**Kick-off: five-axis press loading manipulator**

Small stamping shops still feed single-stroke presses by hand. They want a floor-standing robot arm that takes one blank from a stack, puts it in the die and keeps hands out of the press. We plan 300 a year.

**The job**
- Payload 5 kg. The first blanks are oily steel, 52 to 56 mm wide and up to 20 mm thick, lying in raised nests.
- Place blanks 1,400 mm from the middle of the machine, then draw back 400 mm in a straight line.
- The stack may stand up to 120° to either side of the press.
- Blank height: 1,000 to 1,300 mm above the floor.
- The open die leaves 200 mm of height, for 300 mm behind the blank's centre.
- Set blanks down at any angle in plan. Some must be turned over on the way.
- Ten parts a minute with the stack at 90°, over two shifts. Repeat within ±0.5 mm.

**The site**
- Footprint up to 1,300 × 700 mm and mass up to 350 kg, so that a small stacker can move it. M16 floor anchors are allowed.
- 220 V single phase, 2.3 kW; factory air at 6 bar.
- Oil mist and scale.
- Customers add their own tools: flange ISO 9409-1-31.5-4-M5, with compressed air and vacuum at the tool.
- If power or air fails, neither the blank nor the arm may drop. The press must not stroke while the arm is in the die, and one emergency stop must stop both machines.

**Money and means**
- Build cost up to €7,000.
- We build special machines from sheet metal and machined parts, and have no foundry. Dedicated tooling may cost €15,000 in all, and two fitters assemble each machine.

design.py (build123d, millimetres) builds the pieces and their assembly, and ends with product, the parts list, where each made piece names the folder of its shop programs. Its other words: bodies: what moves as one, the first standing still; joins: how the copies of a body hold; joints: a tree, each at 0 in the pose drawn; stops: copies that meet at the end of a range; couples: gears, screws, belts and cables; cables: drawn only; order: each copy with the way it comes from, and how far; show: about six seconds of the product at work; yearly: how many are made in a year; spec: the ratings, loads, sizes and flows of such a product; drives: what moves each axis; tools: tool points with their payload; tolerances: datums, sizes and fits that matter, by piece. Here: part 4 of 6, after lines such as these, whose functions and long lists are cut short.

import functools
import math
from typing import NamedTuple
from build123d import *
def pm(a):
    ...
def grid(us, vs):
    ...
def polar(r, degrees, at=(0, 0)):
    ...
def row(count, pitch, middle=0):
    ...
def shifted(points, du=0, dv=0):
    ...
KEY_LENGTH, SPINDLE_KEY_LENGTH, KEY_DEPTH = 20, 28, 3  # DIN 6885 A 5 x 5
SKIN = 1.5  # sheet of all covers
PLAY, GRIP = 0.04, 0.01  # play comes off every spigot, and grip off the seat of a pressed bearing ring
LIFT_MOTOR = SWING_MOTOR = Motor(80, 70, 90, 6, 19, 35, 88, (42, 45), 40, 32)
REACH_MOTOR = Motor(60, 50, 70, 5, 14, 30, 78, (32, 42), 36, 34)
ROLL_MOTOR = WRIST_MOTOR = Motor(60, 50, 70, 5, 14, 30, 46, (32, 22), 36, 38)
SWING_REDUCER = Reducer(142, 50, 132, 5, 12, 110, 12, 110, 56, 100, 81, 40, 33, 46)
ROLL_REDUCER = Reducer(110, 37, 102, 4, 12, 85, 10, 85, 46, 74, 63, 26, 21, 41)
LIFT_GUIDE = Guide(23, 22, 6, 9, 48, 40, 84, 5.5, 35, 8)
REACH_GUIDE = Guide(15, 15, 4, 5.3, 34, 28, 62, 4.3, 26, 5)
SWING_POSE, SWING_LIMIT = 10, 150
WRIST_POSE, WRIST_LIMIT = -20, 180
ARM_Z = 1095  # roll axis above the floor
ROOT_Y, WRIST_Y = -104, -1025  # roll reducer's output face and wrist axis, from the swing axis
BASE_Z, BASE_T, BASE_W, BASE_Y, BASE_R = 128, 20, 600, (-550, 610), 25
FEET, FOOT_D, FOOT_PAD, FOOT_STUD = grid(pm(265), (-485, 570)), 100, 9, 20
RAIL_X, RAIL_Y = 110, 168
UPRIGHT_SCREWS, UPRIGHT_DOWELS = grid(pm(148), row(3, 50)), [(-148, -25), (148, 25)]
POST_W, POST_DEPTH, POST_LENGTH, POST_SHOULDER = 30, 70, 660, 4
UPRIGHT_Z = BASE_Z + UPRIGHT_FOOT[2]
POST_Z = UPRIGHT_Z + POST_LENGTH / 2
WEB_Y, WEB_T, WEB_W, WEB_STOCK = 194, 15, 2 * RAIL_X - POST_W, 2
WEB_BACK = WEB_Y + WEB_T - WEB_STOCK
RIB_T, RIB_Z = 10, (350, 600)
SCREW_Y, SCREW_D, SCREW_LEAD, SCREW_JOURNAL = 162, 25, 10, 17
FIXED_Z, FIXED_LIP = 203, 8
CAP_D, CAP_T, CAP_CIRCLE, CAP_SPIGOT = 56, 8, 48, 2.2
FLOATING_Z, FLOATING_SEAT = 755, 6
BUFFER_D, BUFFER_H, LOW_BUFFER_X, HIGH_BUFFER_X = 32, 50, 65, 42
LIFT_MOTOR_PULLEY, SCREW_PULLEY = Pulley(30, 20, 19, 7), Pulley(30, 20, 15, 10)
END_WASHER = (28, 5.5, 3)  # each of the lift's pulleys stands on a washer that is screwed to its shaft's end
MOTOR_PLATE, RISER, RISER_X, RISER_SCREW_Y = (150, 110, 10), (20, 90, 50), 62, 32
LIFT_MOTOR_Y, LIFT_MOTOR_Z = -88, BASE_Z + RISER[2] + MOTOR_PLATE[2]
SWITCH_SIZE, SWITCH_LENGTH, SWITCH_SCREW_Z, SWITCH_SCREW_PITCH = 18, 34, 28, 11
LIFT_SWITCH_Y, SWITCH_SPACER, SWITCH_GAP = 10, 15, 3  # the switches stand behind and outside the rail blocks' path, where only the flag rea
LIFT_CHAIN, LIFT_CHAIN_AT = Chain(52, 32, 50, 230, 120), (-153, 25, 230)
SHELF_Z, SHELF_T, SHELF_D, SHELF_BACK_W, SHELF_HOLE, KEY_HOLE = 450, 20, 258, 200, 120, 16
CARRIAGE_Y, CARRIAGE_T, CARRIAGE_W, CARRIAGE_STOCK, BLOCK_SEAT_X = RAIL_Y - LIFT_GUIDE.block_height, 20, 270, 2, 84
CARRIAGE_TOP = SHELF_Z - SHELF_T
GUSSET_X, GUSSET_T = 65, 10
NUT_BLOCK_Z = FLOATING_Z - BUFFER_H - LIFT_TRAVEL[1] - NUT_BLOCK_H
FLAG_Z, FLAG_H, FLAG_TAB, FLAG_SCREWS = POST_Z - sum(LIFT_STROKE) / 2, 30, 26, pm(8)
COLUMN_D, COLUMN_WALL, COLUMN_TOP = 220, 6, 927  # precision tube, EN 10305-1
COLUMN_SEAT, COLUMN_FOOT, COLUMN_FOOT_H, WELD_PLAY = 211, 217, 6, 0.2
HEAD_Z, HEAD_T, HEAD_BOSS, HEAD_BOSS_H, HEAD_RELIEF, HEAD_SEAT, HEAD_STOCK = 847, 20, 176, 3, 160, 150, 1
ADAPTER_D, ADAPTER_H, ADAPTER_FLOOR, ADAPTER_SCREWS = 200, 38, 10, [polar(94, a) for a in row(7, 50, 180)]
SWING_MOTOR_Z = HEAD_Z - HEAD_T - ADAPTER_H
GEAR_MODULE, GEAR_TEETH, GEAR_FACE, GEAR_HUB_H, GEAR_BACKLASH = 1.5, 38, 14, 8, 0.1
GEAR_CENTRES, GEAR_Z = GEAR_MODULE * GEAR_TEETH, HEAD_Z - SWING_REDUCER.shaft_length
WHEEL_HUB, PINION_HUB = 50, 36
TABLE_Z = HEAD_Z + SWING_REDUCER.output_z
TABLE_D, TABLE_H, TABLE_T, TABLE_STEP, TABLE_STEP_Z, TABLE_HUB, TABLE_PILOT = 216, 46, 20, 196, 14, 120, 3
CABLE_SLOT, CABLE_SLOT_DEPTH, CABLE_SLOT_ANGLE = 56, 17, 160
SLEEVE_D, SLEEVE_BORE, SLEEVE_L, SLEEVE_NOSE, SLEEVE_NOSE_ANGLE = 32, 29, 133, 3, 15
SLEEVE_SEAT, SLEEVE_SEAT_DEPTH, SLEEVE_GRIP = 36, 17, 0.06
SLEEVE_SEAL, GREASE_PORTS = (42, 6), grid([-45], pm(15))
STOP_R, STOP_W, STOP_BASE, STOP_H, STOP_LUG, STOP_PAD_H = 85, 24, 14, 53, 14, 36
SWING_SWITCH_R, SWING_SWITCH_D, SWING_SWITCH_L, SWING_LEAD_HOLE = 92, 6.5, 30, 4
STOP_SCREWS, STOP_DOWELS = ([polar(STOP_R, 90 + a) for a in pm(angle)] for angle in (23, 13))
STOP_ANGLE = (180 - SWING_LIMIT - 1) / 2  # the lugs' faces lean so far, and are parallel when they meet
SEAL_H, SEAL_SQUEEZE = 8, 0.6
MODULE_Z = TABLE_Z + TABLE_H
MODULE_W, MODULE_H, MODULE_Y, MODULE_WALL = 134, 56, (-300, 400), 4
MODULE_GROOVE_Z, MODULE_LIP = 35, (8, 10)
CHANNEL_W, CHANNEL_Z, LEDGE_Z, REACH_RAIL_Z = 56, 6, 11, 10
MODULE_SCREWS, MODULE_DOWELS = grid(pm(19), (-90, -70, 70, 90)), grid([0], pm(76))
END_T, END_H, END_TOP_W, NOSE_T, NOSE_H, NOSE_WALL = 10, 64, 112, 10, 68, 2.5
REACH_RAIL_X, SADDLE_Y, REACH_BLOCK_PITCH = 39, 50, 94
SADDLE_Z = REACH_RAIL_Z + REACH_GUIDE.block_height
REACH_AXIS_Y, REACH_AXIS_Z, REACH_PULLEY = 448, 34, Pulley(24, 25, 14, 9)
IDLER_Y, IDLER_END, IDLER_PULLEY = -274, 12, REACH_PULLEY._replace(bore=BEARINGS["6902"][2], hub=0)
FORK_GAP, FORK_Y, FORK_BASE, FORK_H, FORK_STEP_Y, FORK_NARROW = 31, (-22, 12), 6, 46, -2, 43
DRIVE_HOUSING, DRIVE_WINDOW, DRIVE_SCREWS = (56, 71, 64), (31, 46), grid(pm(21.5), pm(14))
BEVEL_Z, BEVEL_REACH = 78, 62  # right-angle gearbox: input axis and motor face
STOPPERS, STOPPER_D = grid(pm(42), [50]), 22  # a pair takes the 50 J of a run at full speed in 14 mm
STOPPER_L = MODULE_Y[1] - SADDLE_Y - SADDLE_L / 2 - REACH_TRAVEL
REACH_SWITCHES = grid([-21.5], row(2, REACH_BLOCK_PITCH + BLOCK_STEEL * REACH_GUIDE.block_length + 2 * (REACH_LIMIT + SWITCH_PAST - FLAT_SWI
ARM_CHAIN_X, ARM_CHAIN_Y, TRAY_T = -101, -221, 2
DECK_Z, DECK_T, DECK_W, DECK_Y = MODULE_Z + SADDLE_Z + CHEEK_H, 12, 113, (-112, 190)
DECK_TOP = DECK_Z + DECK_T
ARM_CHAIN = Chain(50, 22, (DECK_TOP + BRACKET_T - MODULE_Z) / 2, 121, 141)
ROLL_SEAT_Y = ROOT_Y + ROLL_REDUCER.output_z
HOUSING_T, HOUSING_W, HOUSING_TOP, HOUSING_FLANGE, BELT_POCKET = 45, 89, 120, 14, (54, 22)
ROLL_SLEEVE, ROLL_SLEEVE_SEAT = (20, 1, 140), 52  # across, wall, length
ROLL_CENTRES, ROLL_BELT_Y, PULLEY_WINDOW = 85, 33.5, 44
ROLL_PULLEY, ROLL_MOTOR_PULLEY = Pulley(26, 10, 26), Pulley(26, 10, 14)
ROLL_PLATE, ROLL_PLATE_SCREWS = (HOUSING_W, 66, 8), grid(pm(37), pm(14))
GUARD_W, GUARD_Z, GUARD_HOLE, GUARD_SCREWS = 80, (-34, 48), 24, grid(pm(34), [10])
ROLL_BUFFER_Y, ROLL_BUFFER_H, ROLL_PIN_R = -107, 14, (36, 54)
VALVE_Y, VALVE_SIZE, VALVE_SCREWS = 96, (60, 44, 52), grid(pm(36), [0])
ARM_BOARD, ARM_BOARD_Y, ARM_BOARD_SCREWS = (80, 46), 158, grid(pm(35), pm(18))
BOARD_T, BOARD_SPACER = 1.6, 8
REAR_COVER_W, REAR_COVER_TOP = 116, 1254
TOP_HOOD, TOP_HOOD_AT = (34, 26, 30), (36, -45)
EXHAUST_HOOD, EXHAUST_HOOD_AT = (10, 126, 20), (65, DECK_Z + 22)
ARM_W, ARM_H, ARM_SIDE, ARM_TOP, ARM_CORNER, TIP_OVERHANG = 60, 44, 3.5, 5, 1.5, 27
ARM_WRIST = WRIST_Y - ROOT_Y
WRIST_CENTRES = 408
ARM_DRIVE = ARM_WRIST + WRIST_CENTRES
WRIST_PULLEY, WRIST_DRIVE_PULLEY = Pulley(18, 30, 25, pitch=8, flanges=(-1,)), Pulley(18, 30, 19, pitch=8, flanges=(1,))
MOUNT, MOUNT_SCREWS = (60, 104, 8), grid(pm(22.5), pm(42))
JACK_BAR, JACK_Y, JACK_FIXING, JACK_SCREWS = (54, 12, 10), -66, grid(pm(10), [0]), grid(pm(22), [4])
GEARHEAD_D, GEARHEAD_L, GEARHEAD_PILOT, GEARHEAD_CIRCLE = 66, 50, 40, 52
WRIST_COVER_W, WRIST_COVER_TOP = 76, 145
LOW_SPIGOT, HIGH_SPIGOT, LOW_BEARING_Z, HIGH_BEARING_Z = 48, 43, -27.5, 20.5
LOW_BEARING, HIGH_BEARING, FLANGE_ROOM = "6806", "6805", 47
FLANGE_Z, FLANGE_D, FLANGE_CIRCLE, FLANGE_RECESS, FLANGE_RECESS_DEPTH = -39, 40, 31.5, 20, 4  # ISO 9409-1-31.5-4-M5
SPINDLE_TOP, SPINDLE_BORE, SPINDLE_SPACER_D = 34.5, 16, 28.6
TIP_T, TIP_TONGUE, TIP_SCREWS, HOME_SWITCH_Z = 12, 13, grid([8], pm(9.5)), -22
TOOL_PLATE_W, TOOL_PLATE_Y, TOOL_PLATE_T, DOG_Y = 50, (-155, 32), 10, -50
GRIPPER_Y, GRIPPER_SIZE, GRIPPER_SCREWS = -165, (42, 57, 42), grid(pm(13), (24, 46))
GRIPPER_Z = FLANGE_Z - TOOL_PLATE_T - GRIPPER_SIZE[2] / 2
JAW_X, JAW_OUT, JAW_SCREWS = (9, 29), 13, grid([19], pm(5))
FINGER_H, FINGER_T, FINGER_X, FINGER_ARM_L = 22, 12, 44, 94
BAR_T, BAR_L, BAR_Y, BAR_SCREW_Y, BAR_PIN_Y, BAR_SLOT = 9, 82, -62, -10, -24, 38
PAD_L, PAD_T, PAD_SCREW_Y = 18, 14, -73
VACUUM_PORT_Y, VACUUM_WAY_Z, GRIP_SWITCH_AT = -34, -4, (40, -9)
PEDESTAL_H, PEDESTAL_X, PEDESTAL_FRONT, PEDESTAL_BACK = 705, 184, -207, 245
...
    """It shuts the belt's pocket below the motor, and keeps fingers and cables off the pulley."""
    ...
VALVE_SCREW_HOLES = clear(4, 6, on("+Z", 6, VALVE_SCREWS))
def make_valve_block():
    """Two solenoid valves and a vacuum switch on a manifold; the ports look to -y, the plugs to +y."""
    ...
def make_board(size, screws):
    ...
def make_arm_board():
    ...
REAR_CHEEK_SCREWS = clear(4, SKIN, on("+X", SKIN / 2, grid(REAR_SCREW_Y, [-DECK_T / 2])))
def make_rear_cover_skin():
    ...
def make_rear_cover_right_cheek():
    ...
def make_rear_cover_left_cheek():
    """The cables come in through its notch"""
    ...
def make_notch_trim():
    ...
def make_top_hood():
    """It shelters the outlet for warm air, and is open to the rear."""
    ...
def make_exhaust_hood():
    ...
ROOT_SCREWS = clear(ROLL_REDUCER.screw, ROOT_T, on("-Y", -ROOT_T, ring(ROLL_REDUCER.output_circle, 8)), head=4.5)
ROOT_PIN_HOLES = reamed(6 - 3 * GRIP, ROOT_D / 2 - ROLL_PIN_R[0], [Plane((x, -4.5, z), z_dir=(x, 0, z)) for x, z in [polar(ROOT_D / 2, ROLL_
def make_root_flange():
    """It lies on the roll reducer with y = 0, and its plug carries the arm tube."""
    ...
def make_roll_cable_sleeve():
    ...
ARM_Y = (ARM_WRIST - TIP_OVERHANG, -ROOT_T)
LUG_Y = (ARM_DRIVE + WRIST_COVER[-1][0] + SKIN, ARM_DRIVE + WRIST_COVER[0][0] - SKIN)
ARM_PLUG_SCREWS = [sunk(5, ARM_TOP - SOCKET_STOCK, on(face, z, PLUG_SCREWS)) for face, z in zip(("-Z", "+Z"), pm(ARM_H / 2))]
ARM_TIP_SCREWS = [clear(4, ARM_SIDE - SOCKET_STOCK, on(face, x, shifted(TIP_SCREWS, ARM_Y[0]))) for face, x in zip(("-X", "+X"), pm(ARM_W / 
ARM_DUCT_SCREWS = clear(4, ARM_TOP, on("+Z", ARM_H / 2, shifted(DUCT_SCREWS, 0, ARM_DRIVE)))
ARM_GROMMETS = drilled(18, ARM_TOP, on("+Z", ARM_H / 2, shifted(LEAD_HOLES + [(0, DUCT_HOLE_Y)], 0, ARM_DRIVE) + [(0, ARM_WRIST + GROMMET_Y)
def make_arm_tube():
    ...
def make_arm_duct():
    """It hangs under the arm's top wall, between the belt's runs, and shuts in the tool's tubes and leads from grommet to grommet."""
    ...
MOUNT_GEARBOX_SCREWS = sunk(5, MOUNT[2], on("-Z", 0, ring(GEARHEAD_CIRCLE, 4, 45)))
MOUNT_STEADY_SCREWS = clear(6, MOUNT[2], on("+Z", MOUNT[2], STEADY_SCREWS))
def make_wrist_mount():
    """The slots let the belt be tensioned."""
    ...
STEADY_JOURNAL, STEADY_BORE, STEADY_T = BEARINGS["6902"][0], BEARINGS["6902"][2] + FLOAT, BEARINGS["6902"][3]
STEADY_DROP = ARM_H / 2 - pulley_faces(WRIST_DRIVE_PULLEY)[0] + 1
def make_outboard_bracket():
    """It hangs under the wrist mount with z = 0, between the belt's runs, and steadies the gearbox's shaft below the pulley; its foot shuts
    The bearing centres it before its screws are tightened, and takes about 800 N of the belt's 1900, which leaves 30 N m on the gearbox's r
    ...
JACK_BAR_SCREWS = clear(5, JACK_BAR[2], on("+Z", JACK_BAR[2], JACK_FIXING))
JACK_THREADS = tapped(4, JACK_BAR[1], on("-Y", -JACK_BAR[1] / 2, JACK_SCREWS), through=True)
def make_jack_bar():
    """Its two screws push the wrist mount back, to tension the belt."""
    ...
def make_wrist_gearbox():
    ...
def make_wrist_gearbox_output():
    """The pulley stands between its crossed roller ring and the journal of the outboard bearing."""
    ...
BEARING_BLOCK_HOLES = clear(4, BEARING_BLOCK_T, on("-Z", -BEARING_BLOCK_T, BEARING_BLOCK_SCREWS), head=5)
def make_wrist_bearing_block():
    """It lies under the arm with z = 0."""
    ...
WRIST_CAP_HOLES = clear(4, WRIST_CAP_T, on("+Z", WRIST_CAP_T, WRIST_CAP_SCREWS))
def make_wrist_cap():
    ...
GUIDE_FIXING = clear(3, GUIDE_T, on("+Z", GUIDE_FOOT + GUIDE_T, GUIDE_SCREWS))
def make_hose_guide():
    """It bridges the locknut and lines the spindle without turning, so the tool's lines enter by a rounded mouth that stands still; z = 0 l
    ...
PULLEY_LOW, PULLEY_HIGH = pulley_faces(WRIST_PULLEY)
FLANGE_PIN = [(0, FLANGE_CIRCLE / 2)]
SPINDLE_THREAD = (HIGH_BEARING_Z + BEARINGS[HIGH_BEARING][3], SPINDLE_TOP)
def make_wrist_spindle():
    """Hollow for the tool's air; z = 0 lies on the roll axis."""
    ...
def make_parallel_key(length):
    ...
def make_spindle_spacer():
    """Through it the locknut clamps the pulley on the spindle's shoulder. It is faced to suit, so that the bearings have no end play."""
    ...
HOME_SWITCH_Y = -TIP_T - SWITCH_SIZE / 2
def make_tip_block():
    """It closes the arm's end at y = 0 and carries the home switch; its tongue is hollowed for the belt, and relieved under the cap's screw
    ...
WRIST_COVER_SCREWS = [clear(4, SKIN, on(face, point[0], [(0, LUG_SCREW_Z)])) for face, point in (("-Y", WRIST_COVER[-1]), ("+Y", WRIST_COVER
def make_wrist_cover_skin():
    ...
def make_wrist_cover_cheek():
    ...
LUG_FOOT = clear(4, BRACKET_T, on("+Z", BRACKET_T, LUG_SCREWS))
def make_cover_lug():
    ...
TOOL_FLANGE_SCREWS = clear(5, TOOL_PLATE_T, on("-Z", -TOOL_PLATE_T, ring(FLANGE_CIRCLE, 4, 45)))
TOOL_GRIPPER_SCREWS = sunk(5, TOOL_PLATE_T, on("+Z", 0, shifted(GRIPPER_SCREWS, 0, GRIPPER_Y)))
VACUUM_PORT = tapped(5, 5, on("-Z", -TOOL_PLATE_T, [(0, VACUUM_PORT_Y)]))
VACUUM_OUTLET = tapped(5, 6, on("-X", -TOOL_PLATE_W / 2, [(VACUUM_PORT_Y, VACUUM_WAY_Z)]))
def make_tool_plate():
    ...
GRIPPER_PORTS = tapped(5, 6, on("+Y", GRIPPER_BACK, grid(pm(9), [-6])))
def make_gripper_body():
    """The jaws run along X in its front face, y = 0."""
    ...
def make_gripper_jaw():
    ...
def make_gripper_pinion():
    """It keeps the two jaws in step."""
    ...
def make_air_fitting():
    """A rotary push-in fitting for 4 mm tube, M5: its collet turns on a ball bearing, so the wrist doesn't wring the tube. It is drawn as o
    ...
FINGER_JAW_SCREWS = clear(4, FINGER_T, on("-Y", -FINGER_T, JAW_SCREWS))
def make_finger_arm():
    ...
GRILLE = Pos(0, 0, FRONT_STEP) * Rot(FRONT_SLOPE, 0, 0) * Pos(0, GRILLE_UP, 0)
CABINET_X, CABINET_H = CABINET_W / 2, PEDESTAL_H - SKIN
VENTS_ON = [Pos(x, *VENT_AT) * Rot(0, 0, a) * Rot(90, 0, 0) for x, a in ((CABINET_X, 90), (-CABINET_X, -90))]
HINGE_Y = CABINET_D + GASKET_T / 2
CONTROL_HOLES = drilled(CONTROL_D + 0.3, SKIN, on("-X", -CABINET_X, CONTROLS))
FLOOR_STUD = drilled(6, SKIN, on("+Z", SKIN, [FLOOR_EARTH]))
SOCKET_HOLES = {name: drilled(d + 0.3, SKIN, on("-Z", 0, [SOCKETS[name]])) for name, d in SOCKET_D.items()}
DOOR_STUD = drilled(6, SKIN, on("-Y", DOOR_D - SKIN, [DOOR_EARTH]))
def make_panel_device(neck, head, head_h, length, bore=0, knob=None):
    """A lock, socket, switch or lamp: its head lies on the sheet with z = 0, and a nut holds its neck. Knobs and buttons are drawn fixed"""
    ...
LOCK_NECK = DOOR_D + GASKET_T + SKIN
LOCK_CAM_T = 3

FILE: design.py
LOCK_THREAD = tapped(5, 10, on("-Z", -LOCK_NECK - LOCK_CAM_T, [(0, 0)]))


def make_lock_barrel():
    with BuildPart() as p:
        turn([(0, -LOCK_NECK), (11.9, -LOCK_NECK), (11.9, 4.05), (16, 4.05), (16, 6), (0, 6)])
        pad(rounded(8, 8), "Z", -LOCK_NECK - LOCK_CAM_T, -LOCK_NECK)
        pocket(rounded(7, 7), "Z", 1, 6)
        holes(LOCK_THREAD)
    return p.part

def make_lock_cam():
    """Its bevelled edges draw the door onto the gasket."""
    with BuildPart() as p:
        pad(slot((0, 0), (26, 0), 18), "Z", -LOCK_NECK - LOCK_CAM_T, -LOCK_NECK)
        pocket(rounded(8, 8), "Z", -LOCK_NECK - LOCK_CAM_T, -LOCK_NECK)
        pocket([outline([(4 * way, -LOCK_NECK), (9 * way, -LOCK_NECK), (9 * way, -LOCK_NECK - 1.5)]) for way in pm(1)], "X", 12, 36)
    return p.part


AIR_SCREW_HOLES = clear(4, 3, on("+X", 3, AIR_SCREWS))
AIR_X, GAUGE_X = 26, 74


def make_air_regulator():
    """Its bracket lies on x = 0; the knob is on top, the gauge looks outward, and the outlet to -y."""
    with BuildPart() as p:
        pad(rounded(40, 54, 4, (0, -9)), "X", 0, 3)
        pad(rounded(44, 44, 6, (AIR_X - 1, 0)), "Z", -22, 20)
        pad(disc(34, (AIR_X, 0)), "Z", 20, 28)
        pad(outline([polar(15 - k % 2, 15 * k, (AIR_X, 0)) for k in range(24)]), "Z", 28, 54)
        pad(disc(14), "X", AIR_X, 54)
        pad(disc(42), "X", 54, GAUGE_X)
        pad(disc(22, (AIR_X, -6)), "Y", -50, 36)
        pad(rounded(22, 24, 3, (AIR_X, 16)), "Y", -46, -24)
        pocket(disc(8.2, (AIR_X, -6)), "Y", -50, -38)
        pocket(disc(11.5, (AIR_X, -6)), "Y", 24, 36)  # G1/4 inlet
        holes(AIR_SCREW_HOLES)
    return p.part


def make_gauge_window():
    with BuildPart() as p:
        turn([(0, 0), (42, 0), (42, 5), (38, 7), (0, 7)])
    return p.part


# The mounting panel's face is y = 0
PANEL_Y = SKIN + PANEL_SPACER + PANEL_T
PANEL_FIXING = clear(5, PANEL_T, on("+Y", 0, PANEL_SCREWS))
DRIVE_TABS, CONTROLLER_TABS, BOX_TABS = grid([0], pm(DRIVE_H / 2 + 7)), grid([0], pm(72)), grid(pm(56), [0])
PANEL_M4 = tapped(4, PANEL_T, on("+Y", 0, [spot for x in DRIVE_X for spot in shifted(DRIVE_TABS, x, DRIVE_Z)] + shifted(CONTROLLER_TABS, *CONTROLLER_AT) + grid(DIN_SCREWS, [DIN_Z])
                                 + [spot for at in (MAINS_FILTER_AT, *RESISTORS_AT) for spot in shifted(BOX_TABS, *at)]), through=True)
PANEL_M3 = tapped(3, PANEL_T, on("+Y", 0, shifted(IO_BOARD_SCREWS, *IO_BOARD_AT)), through=True)
PANEL_STUD = drilled(6, PANEL_T, on("+Y", 0, [PANEL_EARTH]))


def make_mounting_panel():
    with BuildPart() as p:
        pad(rounded(PANEL_W, PANEL_Z[1] - PANEL_Z[0], 6, (0, sum(PANEL_Z) / 2)), "Y", -PANEL_T, 0)
        pocket(rounded(CABLE_PORT_SIZE[0] + 4, CABLE_PORT_SIZE[1] + 4, 10, CABLE_PORT), "Y", -PANEL_T, 0)
        holes(PANEL_FIXING, PANEL_M4, PANEL_M3, PANEL_STUD)
    return p.part


def make_edge_trim():
    """It lines the cable port from the cabinet's wall to the panel."""
    w, h = CABLE_PORT_SIZE
    with BuildPart() as p:
        pad(rounded(w + 4, h + 4, 10), "Y", -PANEL_Y, 0)
        pad(rounded(w + 10, h + 10, 13), "Y", 0, 2)
        pocket(rounded(w, h, 8), "Y", -PANEL_Y, 2)
    return p.part


def tab_screws(tabs):
    return clear(4, 3, on("+Y", 3, tabs))


@functools.cache
def make_servo_drive(width, depth):
    with BuildPart() as p:
        block(pm(width / 2), (0, 3), pm(DRIVE_H / 2 + 14))
        block(pm(width / 2), (3, depth), pm(DRIVE_H / 2))
        pocket([rounded(3, 60, at=(x, 38)) for x in row(int(width // 8), 7)], "Z", -DRIVE_H / 2, DRIVE_H / 2)
        for x, z, h in ((-10, 30, 44), (-10, -40, 44), (10, 45, 30), (10, 0, 30), (10, -50, 20)):
            block((x - 6, x + 6), (depth, depth + 10), (z - h / 2, z + h / 2))
        holes(tab_screws(DRIVE_TABS))
    return p.part


def make_panel_box(size, tabs):
    """A controller, filter or resistor on a foot with two holes."""
    w, depth, h = size
    with BuildPart() as p:
        block(pm(max(w / 2, tabs[1][0] + 7)), (0, 3), pm(max(h / 2, tabs[1][1] + 7)))
        pad(rounded(w, h, 3), "Y", 3, depth)
        holes(tab_screws(tabs))
    return p.part


DIN_RAIL_SCREWS = clear(4, 1, on("+Y", 1, grid(DIN_SCREWS, [0])))


def make_din_rail():
    """Top hat rail 35 x 7.5, EN 60715."""
    side = [(0, 13.5), (6.5, 13.5), (6.5, 17.5), (7.5, 17.5), (7.5, 12.5), (1, 12.5)]
    with BuildPart() as p:
        pad(outline(side + [(y, -z) for y, z in side[::-1]]), "X", *pm(DIN_L / 2))
        holes(DIN_RAIL_SCREWS)
    return p.part


def make_din_device(width, height, depth):
    """Its two catches reach behind the rail's lips."""
    side = [(7.5, 17.5), (6.5, 17.5), (6.5, 16.9), (4, 18), (4, height / 2), (0.7 * depth, height / 2), (0.7 * depth, 22), (depth, 22)]
    with BuildPart() as p:
        pad(outline(side + [(y, -z) for y, z in side[::-1]]), "X", *pm(width / 2))
    return p.part


def make_io_board():
    return make_board(IO_BOARD, IO_BOARD_SCREWS)


# ================================================================ places
FLIP, HALF_TURN, MIRRORED = Rot(180, 0, 0), Rot(0, 0, 180), Rot(0, 180, 0)
TO_FRONT, TO_REAR, TO_RIGHT, TO_LEFT = Rot(90, 0, 0), Rot(-90, 0, 0), Rot(0, 90, 0), Rot(0, -90, 0)  # where a piece's +z then points
WORLD, BASE = Pos(), Pos(0, 0, BASE_Z)
UPRIGHT = BASE * Pos(0, RAIL_Y)
POSTS = [Pos(RAIL_X, RAIL_Y, POST_Z), Pos(-RAIL_X, RAIL_Y, POST_Z) * MIRRORED]
LIFT_RAILS = [Pos(x, RAIL_Y, POST_Z) * TO_FRONT for x in pm(RAIL_X)]
LIFT_SWITCHES = [POSTS[0] * Pos((POST_W + SWITCH_SIZE) / 2 + SWITCH_SPACER, LIFT_SWITCH_Y, z) * TO_REAR for z in LIFT_SWITCH_Z]
FIXED, FLOATING, SCREW, NUT, SCREW_WHEEL = (Pos(0, SCREW_Y, z) for z in (FIXED_Z, FLOATING_Z, SCREW_Z, NUT_BLOCK_Z, LIFT_BELT_Z))
CAP = SCREW * Pos(0, 0, 2 * SUPPORT_BEARING_W + CAP_SPIGOT)
LIFT_PLATE, LIFT_WHEEL = Pos(0, LIFT_MOTOR_Y, LIFT_MOTOR_Z), Pos(0, LIFT_MOTOR_Y, LIFT_BELT_Z) * Rot(0, 0, 90)
LIFT_DRIVE = LIFT_PLATE * Rot(0, 0, 90)
PULLEY_ENDS = [wheel * Pos(0, 0, -pulley_w(SCREW_PULLEY) / 2) * FLIP for wheel in (SCREW_WHEEL, LIFT_WHEEL)]
CHAIN_POST = BASE * Pos(LIFT_CHAIN_AT[0], LIFT_CHAIN_AT[1] + LIFT_CHAIN.radius + LIFT_CHAIN.height / 2)
HANGER = Pos(LIFT_CHAIN_AT[0], HANGER_Y, CARRIAGE_TOP)
CARRIAGE, SHELF, HEAD, ADAPTER = Pos(0, CARRIAGE_Y, CARRIAGE_TOP), Pos(0, 0, SHELF_Z), Pos(0, 0, HEAD_Z), Pos(0, 0, SWING_MOTOR_Z)
FLAG = Pos(CARRIAGE_W / 2, CARRIAGE_Y - CARRIAGE_T / 2, FLAG_Z)
SWING_DRIVE = ADAPTER * Pos(GEAR_CENTRES, 0) * FLIP
WHEEL, PINION = Pos(0, 0, GEAR_Z), Pos(GEAR_CENTRES, 0, GEAR_Z) * Rot(0, 0, 180 / GEAR_TEETH)
SWING = Rot(0, 0, SWING_POSE)
TABLE, MODULE = SWING * Pos(0, 0, TABLE_Z), SWING * Pos(0, 0, MODULE_Z)
SLOT = TABLE * Pos(0, 0, TABLE_H - CABLE_SLOT_DEPTH / 2) * Rot(0, 0, CABLE_SLOT_ANGLE)
STOPS = [HEAD * Pos(0, 0, HEAD_STOCK) * HALF_TURN, TABLE * Pos(0, 0, TABLE_STEP_Z) * MIRRORED]
STOP_PADS = [STOPS[0] * Pos(way * STOP_LUG / 2, STOP_R, STOP_H - STOP_PAD_H / 2 - 1) * Rot(0, 0, 90 - way * (90 + STOP_ANGLE)) for way in pm(1)]
SWING_SWITCH = STOPS[0] * SWING_SWITCH_SEAT.seats(-SWING_SWITCH_SEAT.depth)[0]
REACH_LIMITS = [MODULE * Pos(*at, CHANNEL_Z) * way for at, way in zip(REACH_SWITCHES, (WORLD, HALF_TURN))]
REACH_RAILS = [MODULE * Pos(x, SADDLE_Y, REACH_RAIL_Z) for x in pm(REACH_RAIL_X)]
ENDS = [MODULE * Pos(0, MODULE_Y[0]), MODULE * Pos(0, MODULE_Y[1]) * HALF_TURN]
FORK, IDLER = MODULE * Pos(0, IDLER_Y, CHANNEL_Z), MODULE * Pos(0, IDLER_Y, REACH_AXIS_Z) * TO_RIGHT
REACH_AXIS = MODULE * Pos(0, REACH_AXIS_Y, REACH_AXIS_Z)
BEVEL = REACH_AXIS * Pos(-DRIVE_HOUSING[0] / 2, 0) * TO_LEFT
REACH_DRIVE = BEVEL * Pos(0, -BEVEL_REACH, BEVEL_Z) * TO_FRONT * Rot(0, 0, 90)
TRAY = MODULE * Pos(ARM_CHAIN_X, ARM_CHAIN_Y)
ARM_LOOP = TRAY * Pos(0, 0, ARM_CHAIN.radius + ARM_CHAIN.height / 2)
SADDLE, DECK, REAR = MODULE * Pos(0, SADDLE_Y, SADDLE_Z), SWING * Pos(0, 0, DECK_Z), SWING * Pos(0, 0, DECK_TOP)
CHAIN_PLATE = REAR * Pos(ARM_CHAIN_X, ARM_CHAIN_EAR_Y)
HOUSING = SWING * Pos(0, ROLL_SEAT_Y, ARM_Z)
ROLL = HOUSING * TO_FRONT
ROLL_DRIVE = HOUSING * Pos(0, HOUSING_T + ROLL_PLATE[2], ROLL_CENTRES) * TO_REAR
ROLL_WHEEL, ROLL_MOTOR_WHEEL = HOUSING * Pos(0, ROLL_BELT_Y) * TO_FRONT, HOUSING * Pos(0, ROLL_BELT_Y, ROLL_CENTRES) * TO_REAR
GUARD = HOUSING * Pos(0, HOUSING_T)
VALVES, JUNCTION = REAR * Pos(0, VALVE_Y), REAR * Pos(0, ARM_BOARD_Y, BOARD_SPACER)
ARM = SWING * Pos(0, ROOT_Y, ARM_Z)
MIDDLE, WRIST_WHEEL = ARM * Pos(0, ARM_DRIVE, ARM_H / 2), ARM * Pos(0, ARM_DRIVE)
JACK, OUTBOARD = MIDDLE * Pos(0, JACK_Y), MIDDLE * Pos(0, 0, -STEADY_DROP - STEADY_T)
GEARHEAD = MIDDLE * Pos(0, 0, MOUNT[2])
WRIST_DRIVE = GEARHEAD * Pos(0, 0, GEARHEAD_L)
LUGS = [ARM * Pos(0, LUG_Y[0], ARM_H / 2), ARM * Pos(0, LUG_Y[1], ARM_H / 2) * HALF_TURN]
TIP, HOME = ARM * Pos(0, ARM_WRIST), ARM * Pos(0, ARM_Y[0] + HOME_SWITCH_Y, HOME_SWITCH_Z)
TOOL = TIP * Rot(0, 0, WRIST_POSE)
FLANGE, GRIPPER = TOOL * Pos(0, 0, FLANGE_Z), TOOL * Pos(0, GRIPPER_Y, GRIPPER_Z)
JAWS = [GRIPPER, GRIPPER * MIRRORED]
GRIP_SWITCH = GRIPPER * Pos(-GRIPPER_SIZE[0] / 2, *GRIP_SWITCH_AT) * TO_LEFT
FINGERS = [jaw * Pos(0, -JAW_OUT) for jaw in JAWS]
BARS = [finger * Pos(FINGER_X, BAR_Y) for finger in FINGERS]
BLANK_STOP = FINGERS[1] * Pos(FINGER_X - FINGER_T, -FINGER_ARM_L) * FLIP
PADS = [bar * Pos(0, PAD_SCREW_Y) * way for bar, way in zip(BARS, (WORLD, FLIP))]
FITTINGS = [GRIPPER * at for at in GRIPPER_PORTS.seats()] + [FLANGE * Pos(VACUUM_PORT.spots[0].origin) * FLIP]
LID, FRONT, CABINET = BASE * Pos(0, 0, PEDESTAL_H), BASE * Pos(0, FRONT_Y), BASE * Pos(0, PEDESTAL_BACK)
WIPER_RING, ANGLE = LID * Pos(0, 0, -SKIN - WIPER_T), BASE * Pos(0, PEDESTAL_FRONT + SKIN)
CLEATS = [BASE * Pos(x, CLEAT_Y) for x in pm(CLEAT_X)]
FILTERS = [FRONT * GRILLE, *(CABINET * at for at in VENTS_ON)]
HOOD, AIR = CABINET * Pos(CABINET_X, HOOD_Y[0], HOOD_Z[0]), CABINET * Pos(CABINET_X, *AIR_AT)
SOCKET_PLATE = HOOD * Pos(0, 0, SOCKET_Z)
CONTROL_PLACES = [CABINET * at for at in CONTROL_HOLES.seats()]
DOOR = CABINET * Pos(0, CABINET_D + GASKET_T, PEDESTAL_H / 2)
HINGES = [CABINET * Pos(-CABINET_X - HINGE_OUT, HINGE_Y, z) for z in HINGE_Z]
LOCK = DOOR * Pos(LOCK_X, DOOR_D) * TO_REAR
PANEL = CABINET * Pos(0, PANEL_Y)
DRIVES = [PANEL * Pos(x, 0, DRIVE_Z) for x in DRIVE_X]
CONTROLLER, MAINS_FILTER, PORT, *RESISTORS = (PANEL * Pos(x, 0, z) for x, z in (CONTROLLER_AT, MAINS_FILTER_AT, CABLE_PORT, *RESISTORS_AT))
DIN = {name: PANEL * Pos(x, 0, DIN_Z) for name, (x, *_) in DIN_GEAR.items()}
IO = PANEL * Pos(IO_BOARD_AT[0], BOARD_SPACER, IO_BOARD_AT[1]) * TO_REAR
STUDS = [frame * hole.seats()[0] for frame, hole in ((PANEL, PANEL_STUD), (CABINET, FLOOR_STUD), (DOOR, DOOR_STUD))]


def seated(group, *frames):
    """A screw's place in each hole of a group, on each piece."""
    return [frame * at for frame in frames for at in group.seats()]


def behind(group, frame):
    return [frame * at for at in group.backs()]


def spots(frames, points, z=0):
    return [frame * Pos(*at, z) for frame in frames for at in points]


def cheeks(frame, width):
    return [frame * Pos(x, 0) for x in pm((width - SKIN) / 2)]


def cheek_screws(group, frame, width):
    left, right = cheeks(frame, width)
    return behind(group, left) + seated(group, right)


def panel_socket(name):
    return seated(SOCKET_HOLES[name], SOCKET_PLATE)[0] * make_panel_device(SOCKET_D[name], SOCKET_D[name] + 6, 12, 16, bore=SOCKET_D[name] - 5)


def socket_nut(name):
    return behind(SOCKET_HOLES[name], SOCKET_PLATE)[0] * hex_nut(SOCKET_D[name], SOCKET_D[name] + 4, 4)


def grub(frame, hole, bore):
    return frame * shaft_screw(hole, bore) * set_screw(4, 4)


if __name__ == "__main__":
    assembly = Compound(children=[
        BASE * make_base_plate(),  # Base plate-1
        *[at * make_levelling_foot() for at in spots([WORLD], FEET)],  # Levelling foot
        *[at * make_foot_pad() for at in spots([WORLD], FEET)],  # Foot pad
        *[at * hex_nut(FOOT_STUD, 30, 10) for at in spots([BASE], FEET, -BASE_T - 10)],  # Foot lock nut

        UPRIGHT * make_upright_foot(),  # Upright foot-1
        *[at * make_upright_post() for at in POSTS],  # Upright post
        Pos(0, WEB_Y, UPRIGHT_Z) * make_upright_web(),  # Upright web-1
        *[Pos(0, WEB_BACK, z) * make_upright_rib() for z in RIB_Z],  # Upright rib
        Pos(0, RAIL_Y, UPRIGHT_Z + POST_LENGTH) * make_upright_head(),  # Upright head-1
        *[at * dowel(8, 32) for at in spots([UPRIGHT], UPRIGHT_DOWELS, -16)],  # Upright dowel
        *[at * cap_screw(12, 35) for at in seated(FOOT_SCREW_HOLES, UPRIGHT)],  # Upright screw
        *[at * make_rail(LIFT_GUIDE) for at in LIFT_RAILS],  # Lift rail
        *[at * cap_screw(6, 25) for at in seated(rail_screws(LIFT_GUIDE), *LIFT_RAILS)],  # Lift rail screw
        *[at * buffer(BUFFER_D, BUFFER_H, 8, 10) for at in seated(LOW_BUFFER_HOLES, UPRIGHT) + seated(HIGH_BUFFER_HOLES, NUT)],  # Lift buffer
        *[at * make_proximity_switch() for at in LIFT_SWITCHES],  # Lift limit switch
        *[at * tube(6, 3.2, SWITCH_SPACER) for switch in LIFT_SWITCHES for at in behind(SWITCH_SCREWS, switch)],  # Lift switch spacer
        *[at * cap_screw(3, 35) for at in seated(SWITCH_SCREWS, *LIFT_SWITCHES)],  # Lift switch screw

        FIXED * make_fixed_bearing_block(),  # Fixed bearing block-1
        CAP * make_bearing_cap(),  # Bearing cap-1
        *[at * cap_screw(4, 16) for at in seated(CAP_SCREWS, CAP)],  # Bearing cap screw
        FLOATING * make_floating_bearing_block(),  # Floating bearing block-1
        *[at * cap_screw(8, 65) for at in seated(SUPPORT_SCREWS, FIXED, FLOATING)],  # Bearing block screw
        *[SCREW * Pos(0, 0, z) * outer_ring("6203") for z in (0, SUPPORT_BEARING_W)],  # Thrust bearing outer ring
        *[SCREW * Pos(0, 0, z) * inner_ring("6203") for z in (0, SUPPORT_BEARING_W)],  # Thrust bearing inner ring
        SCREW * Pos(0, 0, SCREW_TOP_SEAT) * outer_ring("6203"),  # Floating bearing outer ring-1
        SCREW * Pos(0, 0, SCREW_TOP_SEAT) * inner_ring("6203"),  # Floating bearing inner ring-1
        SCREW * Pos(0, 0, SCREW_TOP_SEAT + SUPPORT_BEARING_W) * circlip(16.2),  # Screw circlip-1
        SCREW * make_ball_screw(),  # Ball screw-1
        SCREW * FLIP * locknut(SCREW_JOURNAL, 28, 24, FIXED_LIP + 1, SCREW_NUT_H),  # Screw locknut-1
        SCREW * Pos(SCREW_PULLEY.bore / 2 - KEY_DEPTH, 0, SCREW_KEY_Z) * make_parallel_key(KEY_LENGTH),  # Screw key-1
        SCREW_WHEEL * make_pulley(SCREW_PULLEY),  # Screw pulley-1
        grub(SCREW_WHEEL, pulley_screw(SCREW_PULLEY), SCREW_PULLEY.bore),  # Screw pulley set screw-1
        SCREW_WHEEL * make_belt(SCREW_PULLEY, (0, LIFT_MOTOR_Y - SCREW_Y)),  # Lift belt-1
        *[at * make_motor_riser() for at in spots([BASE], grid(pm(RISER_X), [LIFT_MOTOR_Y]))],  # Motor riser
        LIFT_PLATE * make_lift_motor_plate(),  # Lift motor plate-1
        *[at * tube(16, 8.4, 1.6) for at in spots([LIFT_PLATE], MOTOR_PLATE_SLOTS)],  # Riser washer
        *[at * cap_screw(8, 80) for at in spots([LIFT_PLATE], MOTOR_PLATE_SLOTS, 1.6)],  # Riser screw
        LIFT_DRIVE * make_motor(LIFT_MOTOR),  # Lift motor-1
        LIFT_DRIVE * Pos(0, 0, LIFT_MOTOR.length) * make_brake(LIFT_MOTOR),  # Lift brake-1
        LIFT_DRIVE * Pos(0, 0, LIFT_MOTOR.length + LIFT_MOTOR.brake) * make_encoder(LIFT_MOTOR),  # Lift encoder-1
        LIFT_DRIVE * make_motor_shaft(LIFT_MOTOR),  # Lift motor rotor-1
        *[at * cap_screw(6, 16) for at in seated(motor_screws(LIFT_MOTOR), LIFT_DRIVE)],  # Lift motor screw
        LIFT_WHEEL * make_pulley(LIFT_MOTOR_PULLEY),  # Lift motor pulley-1
        grub(LIFT_WHEEL, pulley_screw(LIFT_MOTOR_PULLEY), LIFT_MOTOR.shaft),  # Lift pulley set screw-1
        *[at * tube(*END_WASHER) for at in PULLEY_ENDS],  # Pulley end washer
        *[at * Pos(0, 0, END_WASHER[2]) * cap_screw(5, 14) for at in PULLEY_ENDS],  # Pulley end screw, thread lock
        CHAIN_POST * make_chain_post(),  # Chain post-1
        *[at * cap_screw(6, 12) for at in seated(CHAIN_POST_FOOT, CHAIN_POST)],  # Chain post screw
        Pos(LIFT_CHAIN_AT) * TO_FRONT * make_chain(LIFT_CHAIN),  # Lift cable chain-1
        *[at * cap_screw(4, 8) for at in seated(CHAIN_POST_EARS, CHAIN_POST)],  # Lift chain foot screw

        *[Pos(x, RAIL_Y, z) * TO_FRONT * make_rail_block(LIFT_GUIDE) for x, z in LIFT_BLOCKS],  # Lift rail block
        CARRIAGE * make_carriage_plate(),  # Carriage plate-1
        SHELF * make_carriage_shelf(),  # Carriage shelf-1
        *[CARRIAGE * Pos(x, -CARRIAGE_T) * make_carriage_gusset() for x in pm(GUSSET_X)],  # Carriage gusset
        *[at * cap_screw(6, 20) for at in seated(CARRIAGE_BLOCK_SCREWS, CARRIAGE)],  # Carriage screw
        NUT * make_nut_block(),  # Nut block-1
        *[at * cap_screw(8, 35) for at in seated(CARRIAGE_NUT_SCREWS, CARRIAGE)],  # Nut block screw
        NUT * make_ball_nut(),  # Ball nut-1
        *[at * cap_screw(6, 25) for at in seated(BALL_NUT_SCREWS, NUT)],  # Ball nut screw
        FLAG * make_lift_flag(),  # Lift flag-1
        *[at * cap_screw(4, 10) for at in seated(FLAG_HOLES, FLAG)],  # Flag screw
        HANGER * make_chain_hanger(),  # Chain hanger-1
        *[at * cap_screw(5, 12) for at in seated(HANGER_TOP, HANGER)],  # Hanger screw, thread lock
        Pos(LIFT_CHAIN_AT) * TO_FRONT * make_chain_end(LIFT_CHAIN),  # Lift chain end-1
        *[at * cap_screw(4, 8) for at in seated(HANGER_EARS, HANGER)],  # Lift chain head screw
        SHELF * make_column_flange(),  # Column flange-1
        Pos(0, 0, COLUMN_Z) * make_column_tube(),  # Column tube-1
        HEAD * make_column_head(),  # Column head-1
        *[at * cap_screw(8, 30) for at in seated(COLUMN_FLANGE_SCREWS, SHELF)],  # Column screw

        HEAD * Pos(0, 0, -O_RING_SEAT[1] / 2) * o_ring(SWING_REDUCER.pilot, 2),  # Swing O-ring-1
        HEAD * make_circular_spline(SWING_REDUCER),  # Swing circular spline-1
        HEAD * make_roller_outer_ring(SWING_REDUCER),  # Swing roller bearing outer ring-1
        SWING * HEAD * Rot(0, 0, CABLE_SLOT_ANGLE) * make_roller_inner_ring(SWING_REDUCER),  # Swing roller bearing inner ring-1
        HEAD * make_flexspline(SWING_REDUCER),  # Swing flexspline-1
        HEAD * make_wave_generator(SWING_REDUCER),  # Swing wave generator-1
        *[at * cap_screw(5, 60) for at in seated(reducer_screws(SWING_REDUCER), HEAD)],  # Swing reducer screw
        WHEEL * make_swing_wheel(),  # Swing wheel-1
        grub(WHEEL, gear_screw(WHEEL_HUB, SWING_REDUCER.shaft), SWING_REDUCER.shaft),  # Swing wheel set screw-1
        ADAPTER * make_swing_adapter(),  # Swing adapter-1

        ADAPTER * Pos(0, 0, ADAPTER_FLOOR) * FLIP * make_lip_seal(SLEEVE_D, *SLEEVE_SEAL),  # Sleeve seal-1
        seated(GREASE_HOLES, ADAPTER)[0] * make_grease_port(True),  # Grease nipple-1
        seated(GREASE_HOLES, ADAPTER)[1] * make_grease_port(False),  # Grease relief plug-1
        *[at * cap_screw(6, 50) for at in seated(ADAPTER_SCREW_HOLES, ADAPTER)],  # Adapter screw
        SWING_DRIVE * make_motor(SWING_MOTOR),  # Swing motor-1
        SWING_DRIVE * Pos(0, 0, SWING_MOTOR.length) * make_brake(SWING_MOTOR),  # Swing brake-1
        SWING_DRIVE * Pos(0, 0, SWING_MOTOR.length + SWING_MOTOR.brake) * make_encoder(SWING_MOTOR),  # Swing encoder-1
        SWING_DRIVE * Rot(0, 0, -180 / GEAR_TEETH) * make_motor_shaft(SWING_MOTOR),  # Swing motor rotor-1
        *[at * cap_screw(6, 16) for at in seated(motor_screws(SWING_MOTOR), SWING_DRIVE)],  # Swing motor screw
        PINION * make_swing_pinion(),  # Swing pinion-1
        grub(PINION, gear_screw(PINION_HUB, SWING_MOTOR.shaft), SWING_MOTOR.shaft),  # Swing pinion set screw-1
        *[at * make_stop_block() for at in STOPS],  # Stop block
        *[at * dowel(8, 2 * STOP_BASE) for at in spots(STOPS, STOP_DOWELS, -STOP_BASE)],  # Stop dowel
        *[at * cap_screw(8, 20) for at in seated(STOP_BLOCK_SCREWS, *STOPS)],  # Stop block screw
        *[at * make_stop_pad() for at in STOP_PADS],  # Stop buffer
        SWING_SWITCH * stud(SWING_SWITCH_D, SWING_SWITCH_L),  # Swing limit switch-1
        Pos(0, 0, COLUMN_TOP - SEAL_H) * make_lip_seal(TABLE_STEP, COLUMN_SEAT, SEAL_H),  # Swing lip seal-1
        TABLE * make_turntable(),  # Turntable-1
        *[at * cap_screw(5, 25) for at in seated(TABLE_SCREWS, TABLE)],  # Turntable screw
        TABLE * Pos(0, 0, SLEEVE_SEAT_DEPTH) * make_swing_cable_sleeve(),  # Swing cable sleeve-1
        SLOT * make_cable_clamp(),  # Cable clamp-1

        MODULE * make_module_body(),  # Module body-1
        MODULE * Pos(*MODULE_DOWELS[0], -10) * dowel(6, 16),  # Module dowel-1
        MODULE * Pos(*MODULE_DOWELS[1], -10) * diamond_pin(6, 16, 10),  # Module diamond pin-1
        *[at * cap_screw(6, 16) for at in seated(MODULE_SCREW_HOLES, MODULE)],  # Module screw
        *[at * make_rail(REACH_GUIDE) for at in REACH_RAILS],  # Reach rail
        *[at * cap_screw(4, 16) for at in seated(rail_screws(REACH_GUIDE), *REACH_RAILS)],  # Reach rail screw
        *[at * make_flat_switch() for at in REACH_LIMITS],  # Reach limit switch
        *[at * cap_screw(3, 8) for at in seated(FLAT_SWITCH_SCREW, *REACH_LIMITS)],  # Reach switch screw
        ENDS[0] * make_front_end_plate(),  # Front end plate-1
        ENDS[1] * make_rear_end_plate(),  # Rear end plate-1
        *[at * cap_screw(4, 16) for at in seated(END_SCREWS, *ENDS)],  # End plate screw
        *[at * buffer(STOPPER_D, STOPPER_L, 6, 8) for at in seated(STOPPER_HOLE, *ENDS)],  # Reach buffer
        ENDS[0] * Pos(0, -END_T) * make_module_nose(),  # Module nose-1
        *[at * tapping_screw(19) for at in seated(NOSE_HOLES, ENDS[0])],  # Nose screw
        MODULE * Pos(0, 0, END_H) * make_module_lid(),  # Module lid-1
        *[at * button_screw(4, 12) for at in seated(MODULE_LID_SCREWS, MODULE * Pos(0, 0, END_H))],  # Module lid screw
        *[MODULE * Pos(0, sum(MODULE_Y) / 2, MODULE_H) * at * Pos(MODULE_W / 2 - MODULE_LIP[0], 0) * make_dust_strip() for at in (WORLD, HALF_TURN)],  # Dust strip
        FORK * make_tension_block(),  # Tension block-1
        *[at * cap_screw(5, 20) for at in seated(TENSION_HOLES, ENDS[0])],  # Tension screw
        IDLER * make_idler_shaft(),  # Idler shaft-1
        *[FORK * at * set_screw(3, 6) for at in FORK_SET_SCREWS.seats(FORK_AXIS + (IDLER_END - PLAY) / 2 + 6 - FORK_H)],  # Idler set screw
        *[IDLER * Pos(0, 0, z) * inner_ring("6902") for z in IDLER_BEARING_Z],  # Idler bearing inner ring
        *[IDLER * Pos(0, 0, z) * outer_ring("6902") for z in IDLER_BEARING_Z],  # Idler bearing outer ring
        IDLER * make_idler_pulley(),  # Idler pulley-1
        *[IDLER * at * Pos(0, 0, IDLER_HALF) * circlip(IDLER_GROOVE) for at in (WORLD, MIRRORED)],  # Idler circlip
        REACH_AXIS * make_drive_housing(),  # Drive housing-1
        *[at * cap_screw(5, 20) for at in seated(DRIVE_HOUSING_SCREWS, ENDS[1])],  # Drive housing screw
        BEVEL * make_bevel_gearbox(),  # Reach gearbox-1
        BEVEL * make_bevel_output(),  # Reach gearbox output-1
        REACH_DRIVE * make_input_hub(BEVEL_REACH - 12),  # Reach gearbox input-1
        *[at * cap_screw(5, 16) for at in seated(BEVEL_SCREWS, BEVEL)],  # Reach gearbox screw
        REACH_DRIVE * make_motor(REACH_MOTOR),  # Reach motor-1
        REACH_DRIVE * Pos(0, 0, REACH_MOTOR.length) * make_brake(REACH_MOTOR),  # Reach brake-1
        REACH_DRIVE * Pos(0, 0, REACH_MOTOR.length + REACH_MOTOR.brake) * make_encoder(REACH_MOTOR),  # Reach encoder-1
        REACH_DRIVE * make_motor_shaft(REACH_MOTOR),  # Reach motor rotor-1
        *[at * cap_screw(5, 16) for at in seated(motor_screws(REACH_MOTOR), REACH_DRIVE)],  # Reach motor screw
        REACH_AXIS * TO_LEFT * make_pulley(REACH_PULLEY),  # Reach pulley-1
        grub(REACH_AXIS * TO_LEFT, pulley_screw(REACH_PULLEY), REACH_PULLEY.bore),  # Reach pulley set screw-1
        REACH_AXIS * TO_LEFT * make_belt(REACH_PULLEY, (0, IDLER_Y - REACH_AXIS_Y)),  # Reach belt-1
        TRAY * make_chain_tray(),  # Chain tray-1
        *[at * button_screw(4, 8) for at in seated(TRAY_MODULE_SCREWS, TRAY)],  # Tray screw, thread lock
        ARM_LOOP * make_chain(ARM_CHAIN),  # Reach cable chain-1
        *[at * button_screw(4, 8) for at in seated(TRAY_EARS, TRAY)],  # Reach chain foot screw

        *[MODULE * Pos(x, SADDLE_Y + y, REACH_RAIL_Z) * make_rail_block(REACH_GUIDE) for x, y in REACH_BLOCKS],  # Reach rail block
        SADDLE * make_saddle(),  # Saddle-1
        *[at * cap_screw(4, 12) for at in seated(SADDLE_INNER_SCREWS, SADDLE) + seated(SADDLE_OUTER_SCREWS, SADDLE)],  # Saddle screw
        SADDLE * Pos(0, 0, SADDLE_TOP) * make_belt_clamp(),  # Belt clamp-1
        *[at * sunk_screw(4, 16) for at in seated(BELT_CLAMP_SCREWS, SADDLE * Pos(0, 0, SADDLE_TOP))],  # Belt clamp screw
        DECK * make_saddle_plate(),  # Saddle plate-1
        *[at * cap_screw(5, 25) for at in seated(DECK_SCREW_HOLES, DECK)],  # Saddle plate screw
        CHAIN_PLATE * make_chain_plate(),  # Chain plate-1
        *[at * cap_screw(4, 12) for at in seated(CHAIN_PLATE_DECK, CHAIN_PLATE)],  # Chain plate screw, thread lock
        ARM_LOOP * make_chain_end(ARM_CHAIN),  # Reach chain end-1
        *[at * button_screw(4, 8) for at in seated(CHAIN_PLATE_EARS, CHAIN_PLATE)],  # Reach chain head screw
        REAR * Pos(0, ROLL_BUFFER_Y) * buffer(12, ROLL_BUFFER_H, 5, 8),  # Roll buffer-1
        HOUSING * make_roll_housing(),  # Roll housing-1
        *[at * cap_screw(5, 40) for at in seated(HOUSING_FOOT_SCREWS, HOUSING)],  # Roll housing screw
        *[at * dowel(6, 40) for at in seated(HOUSING_FOOT_DOWELS, HOUSING * Pos(0, 0, -40))],  # Roll housing dowel
        ROLL * make_circular_spline(ROLL_REDUCER),  # Roll circular spline-1
        ROLL * make_roller_outer_ring(ROLL_REDUCER),  # Roll roller bearing outer ring-1
        ROLL * make_roller_inner_ring(ROLL_REDUCER),  # Roll roller bearing inner ring-1
        ROLL * make_flexspline(ROLL_REDUCER),  # Roll flexspline-1
        ROLL * make_wave_generator(ROLL_REDUCER),  # Roll wave generator-1
        *[at * cap_screw(4, 45) for at in seated(reducer_screws(ROLL_REDUCER), ROLL)],  # Roll reducer screw
        ROLL_WHEEL * make_pulley(ROLL_PULLEY),  # Roll pulley-1
        grub(ROLL_WHEEL, pulley_screw(ROLL_PULLEY), ROLL_PULLEY.bore),  # Roll pulley set screw-1
        ROLL_WHEEL * make_belt(ROLL_PULLEY, (0, ROLL_CENTRES)),  # Roll belt-1
        ROLL_DRIVE * make_roll_motor_plate(),  # Roll motor plate-1
        *[at * tube(9, 4.3, 0.8) for at in spots([ROLL_DRIVE], ROLL_PLATE_SCREWS)],  # Roll plate washer
        *[at * cap_screw(4, 16) for at in spots([ROLL_DRIVE], ROLL_PLATE_SCREWS, 0.8)],  # Roll plate screw
        ROLL_DRIVE * make_motor(ROLL_MOTOR),  # Roll motor-1
        ROLL_DRIVE * Pos(0, 0, ROLL_MOTOR.length) * make_brake(ROLL_MOTOR),  # Roll brake-1
        ROLL_DRIVE * Pos(0, 0, ROLL_MOTOR.length + ROLL_MOTOR.brake) * make_encoder(ROLL_MOTOR),  # Roll encoder-1
        ROLL_DRIVE * make_motor_shaft(ROLL_MOTOR),  # Roll motor rotor-1
        *[at * cap_screw(5, 14) for at in seated(motor_screws(ROLL_MOTOR), ROLL_DRIVE)],  # Roll motor screw
        ROLL_MOTOR_WHEEL * make_pulley(ROLL_MOTOR_PULLEY),  # Roll motor pulley-1
        grub(ROLL_MOTOR_WHEEL, pulley_screw(ROLL_MOTOR_PULLEY), ROLL_MOTOR.shaft),  # Roll motor set screw-1
        GUARD * make_roll_belt_guard(),  # Roll belt guard-1
        seated(GUARD_GROMMET, GUARD)[0] * grommet(GUARD_HOLE, 19, SKIN),  # Guard grommet-1
        *[at * button_screw(4, 8) for at in seated(GUARD_FIXING, GUARD)],  # Guard screw
        VALVES * make_valve_block(),  # Valve block-1
        *[at * cap_screw(4, 16) for at in seated(VALVE_SCREW_HOLES, VALVES)],  # Valve screw
        JUNCTION * make_arm_board(),  # Arm board-1
        *[at * tube(6, 3.2, BOARD_SPACER) for at in spots([JUNCTION], ARM_BOARD_SCREWS, -BOARD_SPACER)],  # Arm board spacer
        *[at * cap_screw(3, 16) for at in spots([JUNCTION], ARM_BOARD_SCREWS, BOARD_T)],  # Arm board screw
        REAR * make_rear_cover_skin(),  # Rear cover skin-1
        cheeks(REAR, REAR_COVER_W)[0] * make_rear_cover_left_cheek(),  # Rear cover left cheek-1
        cheeks(REAR, REAR_COVER_W)[0] * make_notch_trim(),  # Notch trim-1
        cheeks(REAR, REAR_COVER_W)[1] * make_rear_cover_right_cheek(),  # Rear cover right cheek-1
        SWING * Pos(*TOP_HOOD_AT, REAR_COVER_TOP) * make_top_hood(),  # Top hood-1
        SWING * Pos(REAR_COVER_W / 2, *EXHAUST_HOOD_AT) * make_exhaust_hood(),  # Exhaust hood-1
        *[at * button_screw(4, 8) for at in cheek_screws(REAR_CHEEK_SCREWS, REAR, REAR_COVER_W)],  # Rear cover screw

        ARM * make_root_flange(),  # Root flange-1
        *[at * cap_screw(4, 16) for at in seated(ROOT_SCREWS, ARM)],  # Root screw
        *[ARM * at * dowel(6, ROLL_PIN_R[1] - ROLL_PIN_R[0]) for at in ROOT_PIN_HOLES.seats(-ROOT_PIN_HOLES.depth)],  # Roll stop pin
        ARM * Pos(0, -ROLL_SLEEVE_SEAT) * TO_FRONT * make_roll_cable_sleeve(),  # Roll cable sleeve-1
        ARM * make_arm_tube(),  # Arm tube-1
        *[at * sunk_screw(5, 12) for at in [at for group in ARM_PLUG_SCREWS for at in seated(group, ARM)]],  # Arm screw
        *[at * grommet(ARM_GROMMETS.d, 14, ARM_TOP) for at in seated(ARM_GROMMETS, ARM)],  # Arm grommet
        MIDDLE * Pos(0, 0, -ARM_TOP) * make_arm_duct(),  # Arm duct-1
        *[at * tapping_screw(16) for at in seated(ARM_DUCT_SCREWS, ARM)],  # Duct screw
        JACK * make_jack_bar(),  # Jack bar-1
        *[at * cap_screw(5, 16) for at in seated(JACK_BAR_SCREWS, JACK)],  # Jack bar screw
        *[at * set_screw(4, 20) for at in seated(JACK_THREADS, JACK)],  # Jack screw
        MIDDLE * make_wrist_mount(),  # Wrist mount-1
        *[at * tube(10, 5.3, 1) for at in spots([GEARHEAD], MOUNT_SCREWS)],  # Mount washer
        *[at * cap_screw(5, 14) for at in spots([GEARHEAD], MOUNT_SCREWS, 1)],  # Mount screw
        GEARHEAD * make_wrist_gearbox(),  # Wrist gearbox-1
        GEARHEAD * make_wrist_gearbox_output(),  # Wrist gearbox output-1
        WRIST_DRIVE * make_input_hub(GEARHEAD_L - 18),  # Wrist gearbox input-1
        *[at * sunk_screw(5, 16) for at in seated(MOUNT_GEARBOX_SCREWS, MIDDLE)],  # Wrist gearbox screw
        WRIST_DRIVE * make_motor(WRIST_MOTOR),  # Wrist motor-1
        WRIST_DRIVE * Pos(0, 0, WRIST_MOTOR.length) * make_brake(WRIST_MOTOR),  # Wrist brake-1
        WRIST_DRIVE * Pos(0, 0, WRIST_MOTOR.length + WRIST_MOTOR.brake) * make_encoder(WRIST_MOTOR),  # Wrist encoder-1
        WRIST_DRIVE * make_motor_shaft(WRIST_MOTOR),  # Wrist motor rotor-1
        *[at * cap_screw(5, 16) for at in seated(motor_screws(WRIST_MOTOR), WRIST_DRIVE)],  # Wrist motor screw
        WRIST_WHEEL * make_pulley(WRIST_DRIVE_PULLEY),  # Wrist drive pulley-1
        grub(WRIST_WHEEL, pulley_screw(WRIST_DRIVE_PULLEY), WRIST_DRIVE_PULLEY.bore),  # Wrist pulley set screw-1
        OUTBOARD * inner_ring("6902"),  # Outboard bearing inner ring-1
        OUTBOARD * outer_ring("6902"),  # Outboard bearing outer ring-1
        MIDDLE * make_outboard_bracket(),  # Outboard bracket-1
        *[at * cap_screw(6, 20) for at in seated(MOUNT_STEADY_SCREWS, MIDDLE)],  # Outboard bracket screw
        WRIST_WHEEL * make_belt(WRIST_PULLEY, (0, -WRIST_CENTRES)),  # Wrist belt-1
        *[at * make_cover_lug() for at in LUGS],  # Cover lug
        *[at * cap_screw(4, 8) for at in seated(LUG_FOOT, *LUGS)],  # Lug screw
        MIDDLE * make_wrist_cover_skin(),  # Wrist cover skin-1
        *[at * make_wrist_cover_cheek() for at in cheeks(MIDDLE, WRIST_COVER_W)],  # Wrist cover cheek
        *[at * button_screw(4, 8) for at in [at for group in WRIST_COVER_SCREWS for at in seated(group, MIDDLE)]],  # Wrist cover screw
        TIP * Pos(0, 0, -ARM_H / 2) * make_wrist_bearing_block(),  # Wrist bearing block-1
        *[at * cap_screw(4, 12) for at in seated(BEARING_BLOCK_HOLES, TIP * Pos(0, 0, -ARM_H / 2))],  # Wrist block screw
        TIP * Pos(0, 0, ARM_H / 2) * make_wrist_cap(),  # Wrist cap-1
        *[at * button_screw(4, 10) for at in seated(WRIST_CAP_HOLES, TIP * Pos(0, 0, ARM_H / 2))],  # Wrist cap screw
        TIP * Pos(0, 0, LOW_BEARING_Z) * outer_ring(LOW_BEARING),  # Lower wrist bearing outer ring-1
        TIP * Pos(0, 0, HIGH_BEARING_Z) * outer_ring(HIGH_BEARING),  # Upper wrist bearing outer ring-1
        TIP * make_hose_guide(),  # Hose guide-1
        *[at * cap_screw(3, 6) for at in seated(GUIDE_FIXING, TIP)],  # Hose guide screw
        ARM * Pos(0, ARM_Y[0]) * make_tip_block(),  # Tip block-1
        *[at * button_screw(4, 10) for at in [at for group in ARM_TIP_SCREWS for at in seated(group, ARM)]],  # Tip screw
        HOME * make_proximity_switch(),  # Wrist home switch-1
        *[at * cap_screw(3, 20) for at in seated(SWITCH_SCREWS, HOME)],  # Home switch screw

        TOOL * make_wrist_spindle(),  # Wrist spindle-1
        TIP * Pos(0, 0, LOW_BEARING_Z) * inner_ring(LOW_BEARING),  # Lower wrist bearing inner ring-1
        TIP * Pos(0, 0, HIGH_BEARING_Z) * inner_ring(HIGH_BEARING),  # Upper wrist bearing inner ring-1
        TOOL * Pos(WRIST_PULLEY.bore / 2 - KEY_DEPTH, 0) * make_parallel_key(SPINDLE_KEY_LENGTH),  # Spindle key-1
        TOOL * make_pulley(WRIST_PULLEY),  # Wrist pulley-1
        grub(TOOL, pulley_screw(WRIST_PULLEY), WRIST_PULLEY.bore),  # Spindle set screw-1
        TOOL * Pos(0, 0, PULLEY_HIGH) * make_spindle_spacer(),  # Spindle spacer-1
        TOOL * Pos(0, 0, SPINDLE_THREAD[0]) * locknut(WRIST_PULLEY.bore, 38, SPINDLE_SPACER_D, 1, 7),  # Spindle locknut-1
        FLANGE * make_tool_plate(),  # Tool plate-1
        FLANGE * Pos(*FLANGE_PIN[0], -6.5) * dowel(5, 12),  # Tool pin-1
        *[at * cap_screw(5, 16) for at in seated(TOOL_FLANGE_SCREWS, FLANGE)],  # Tool screw
        FLANGE * Pos(0, DOG_Y) * buffer(10, 15, 5, 8),  # Home dog-1
        GRIPPER * make_gripper_body(),  # Gripper body-1
        *[at * sunk_screw(5, 16) for at in seated(TOOL_GRIPPER_SCREWS, FLANGE)],  # Gripper screw
        *[at * make_air_fitting() for at in FITTINGS],  # Air fitting
        seated(VACUUM_OUTLET, FLANGE)[0] * set_screw(5, 5),  # Vacuum plug-1
        GRIP_SWITCH * make_flat_switch(),  # Grip switch-1
        seated(FLAT_SWITCH_SCREW, GRIP_SWITCH)[0] * cap_screw(3, 8),  # Grip switch screw-1
        GRIPPER * make_gripper_pinion(),  # Gripper pinion-1
        JAWS[0] * make_gripper_jaw(),  # Right gripper jaw-1
        JAWS[1] * make_gripper_jaw(),  # Left gripper jaw-1
        *[at * make_finger_arm() for at in FINGERS],  # Finger arm
        *[at * cap_screw(4, 20) for at in seated(FINGER_JAW_SCREWS, *FINGERS)],  # Finger screw
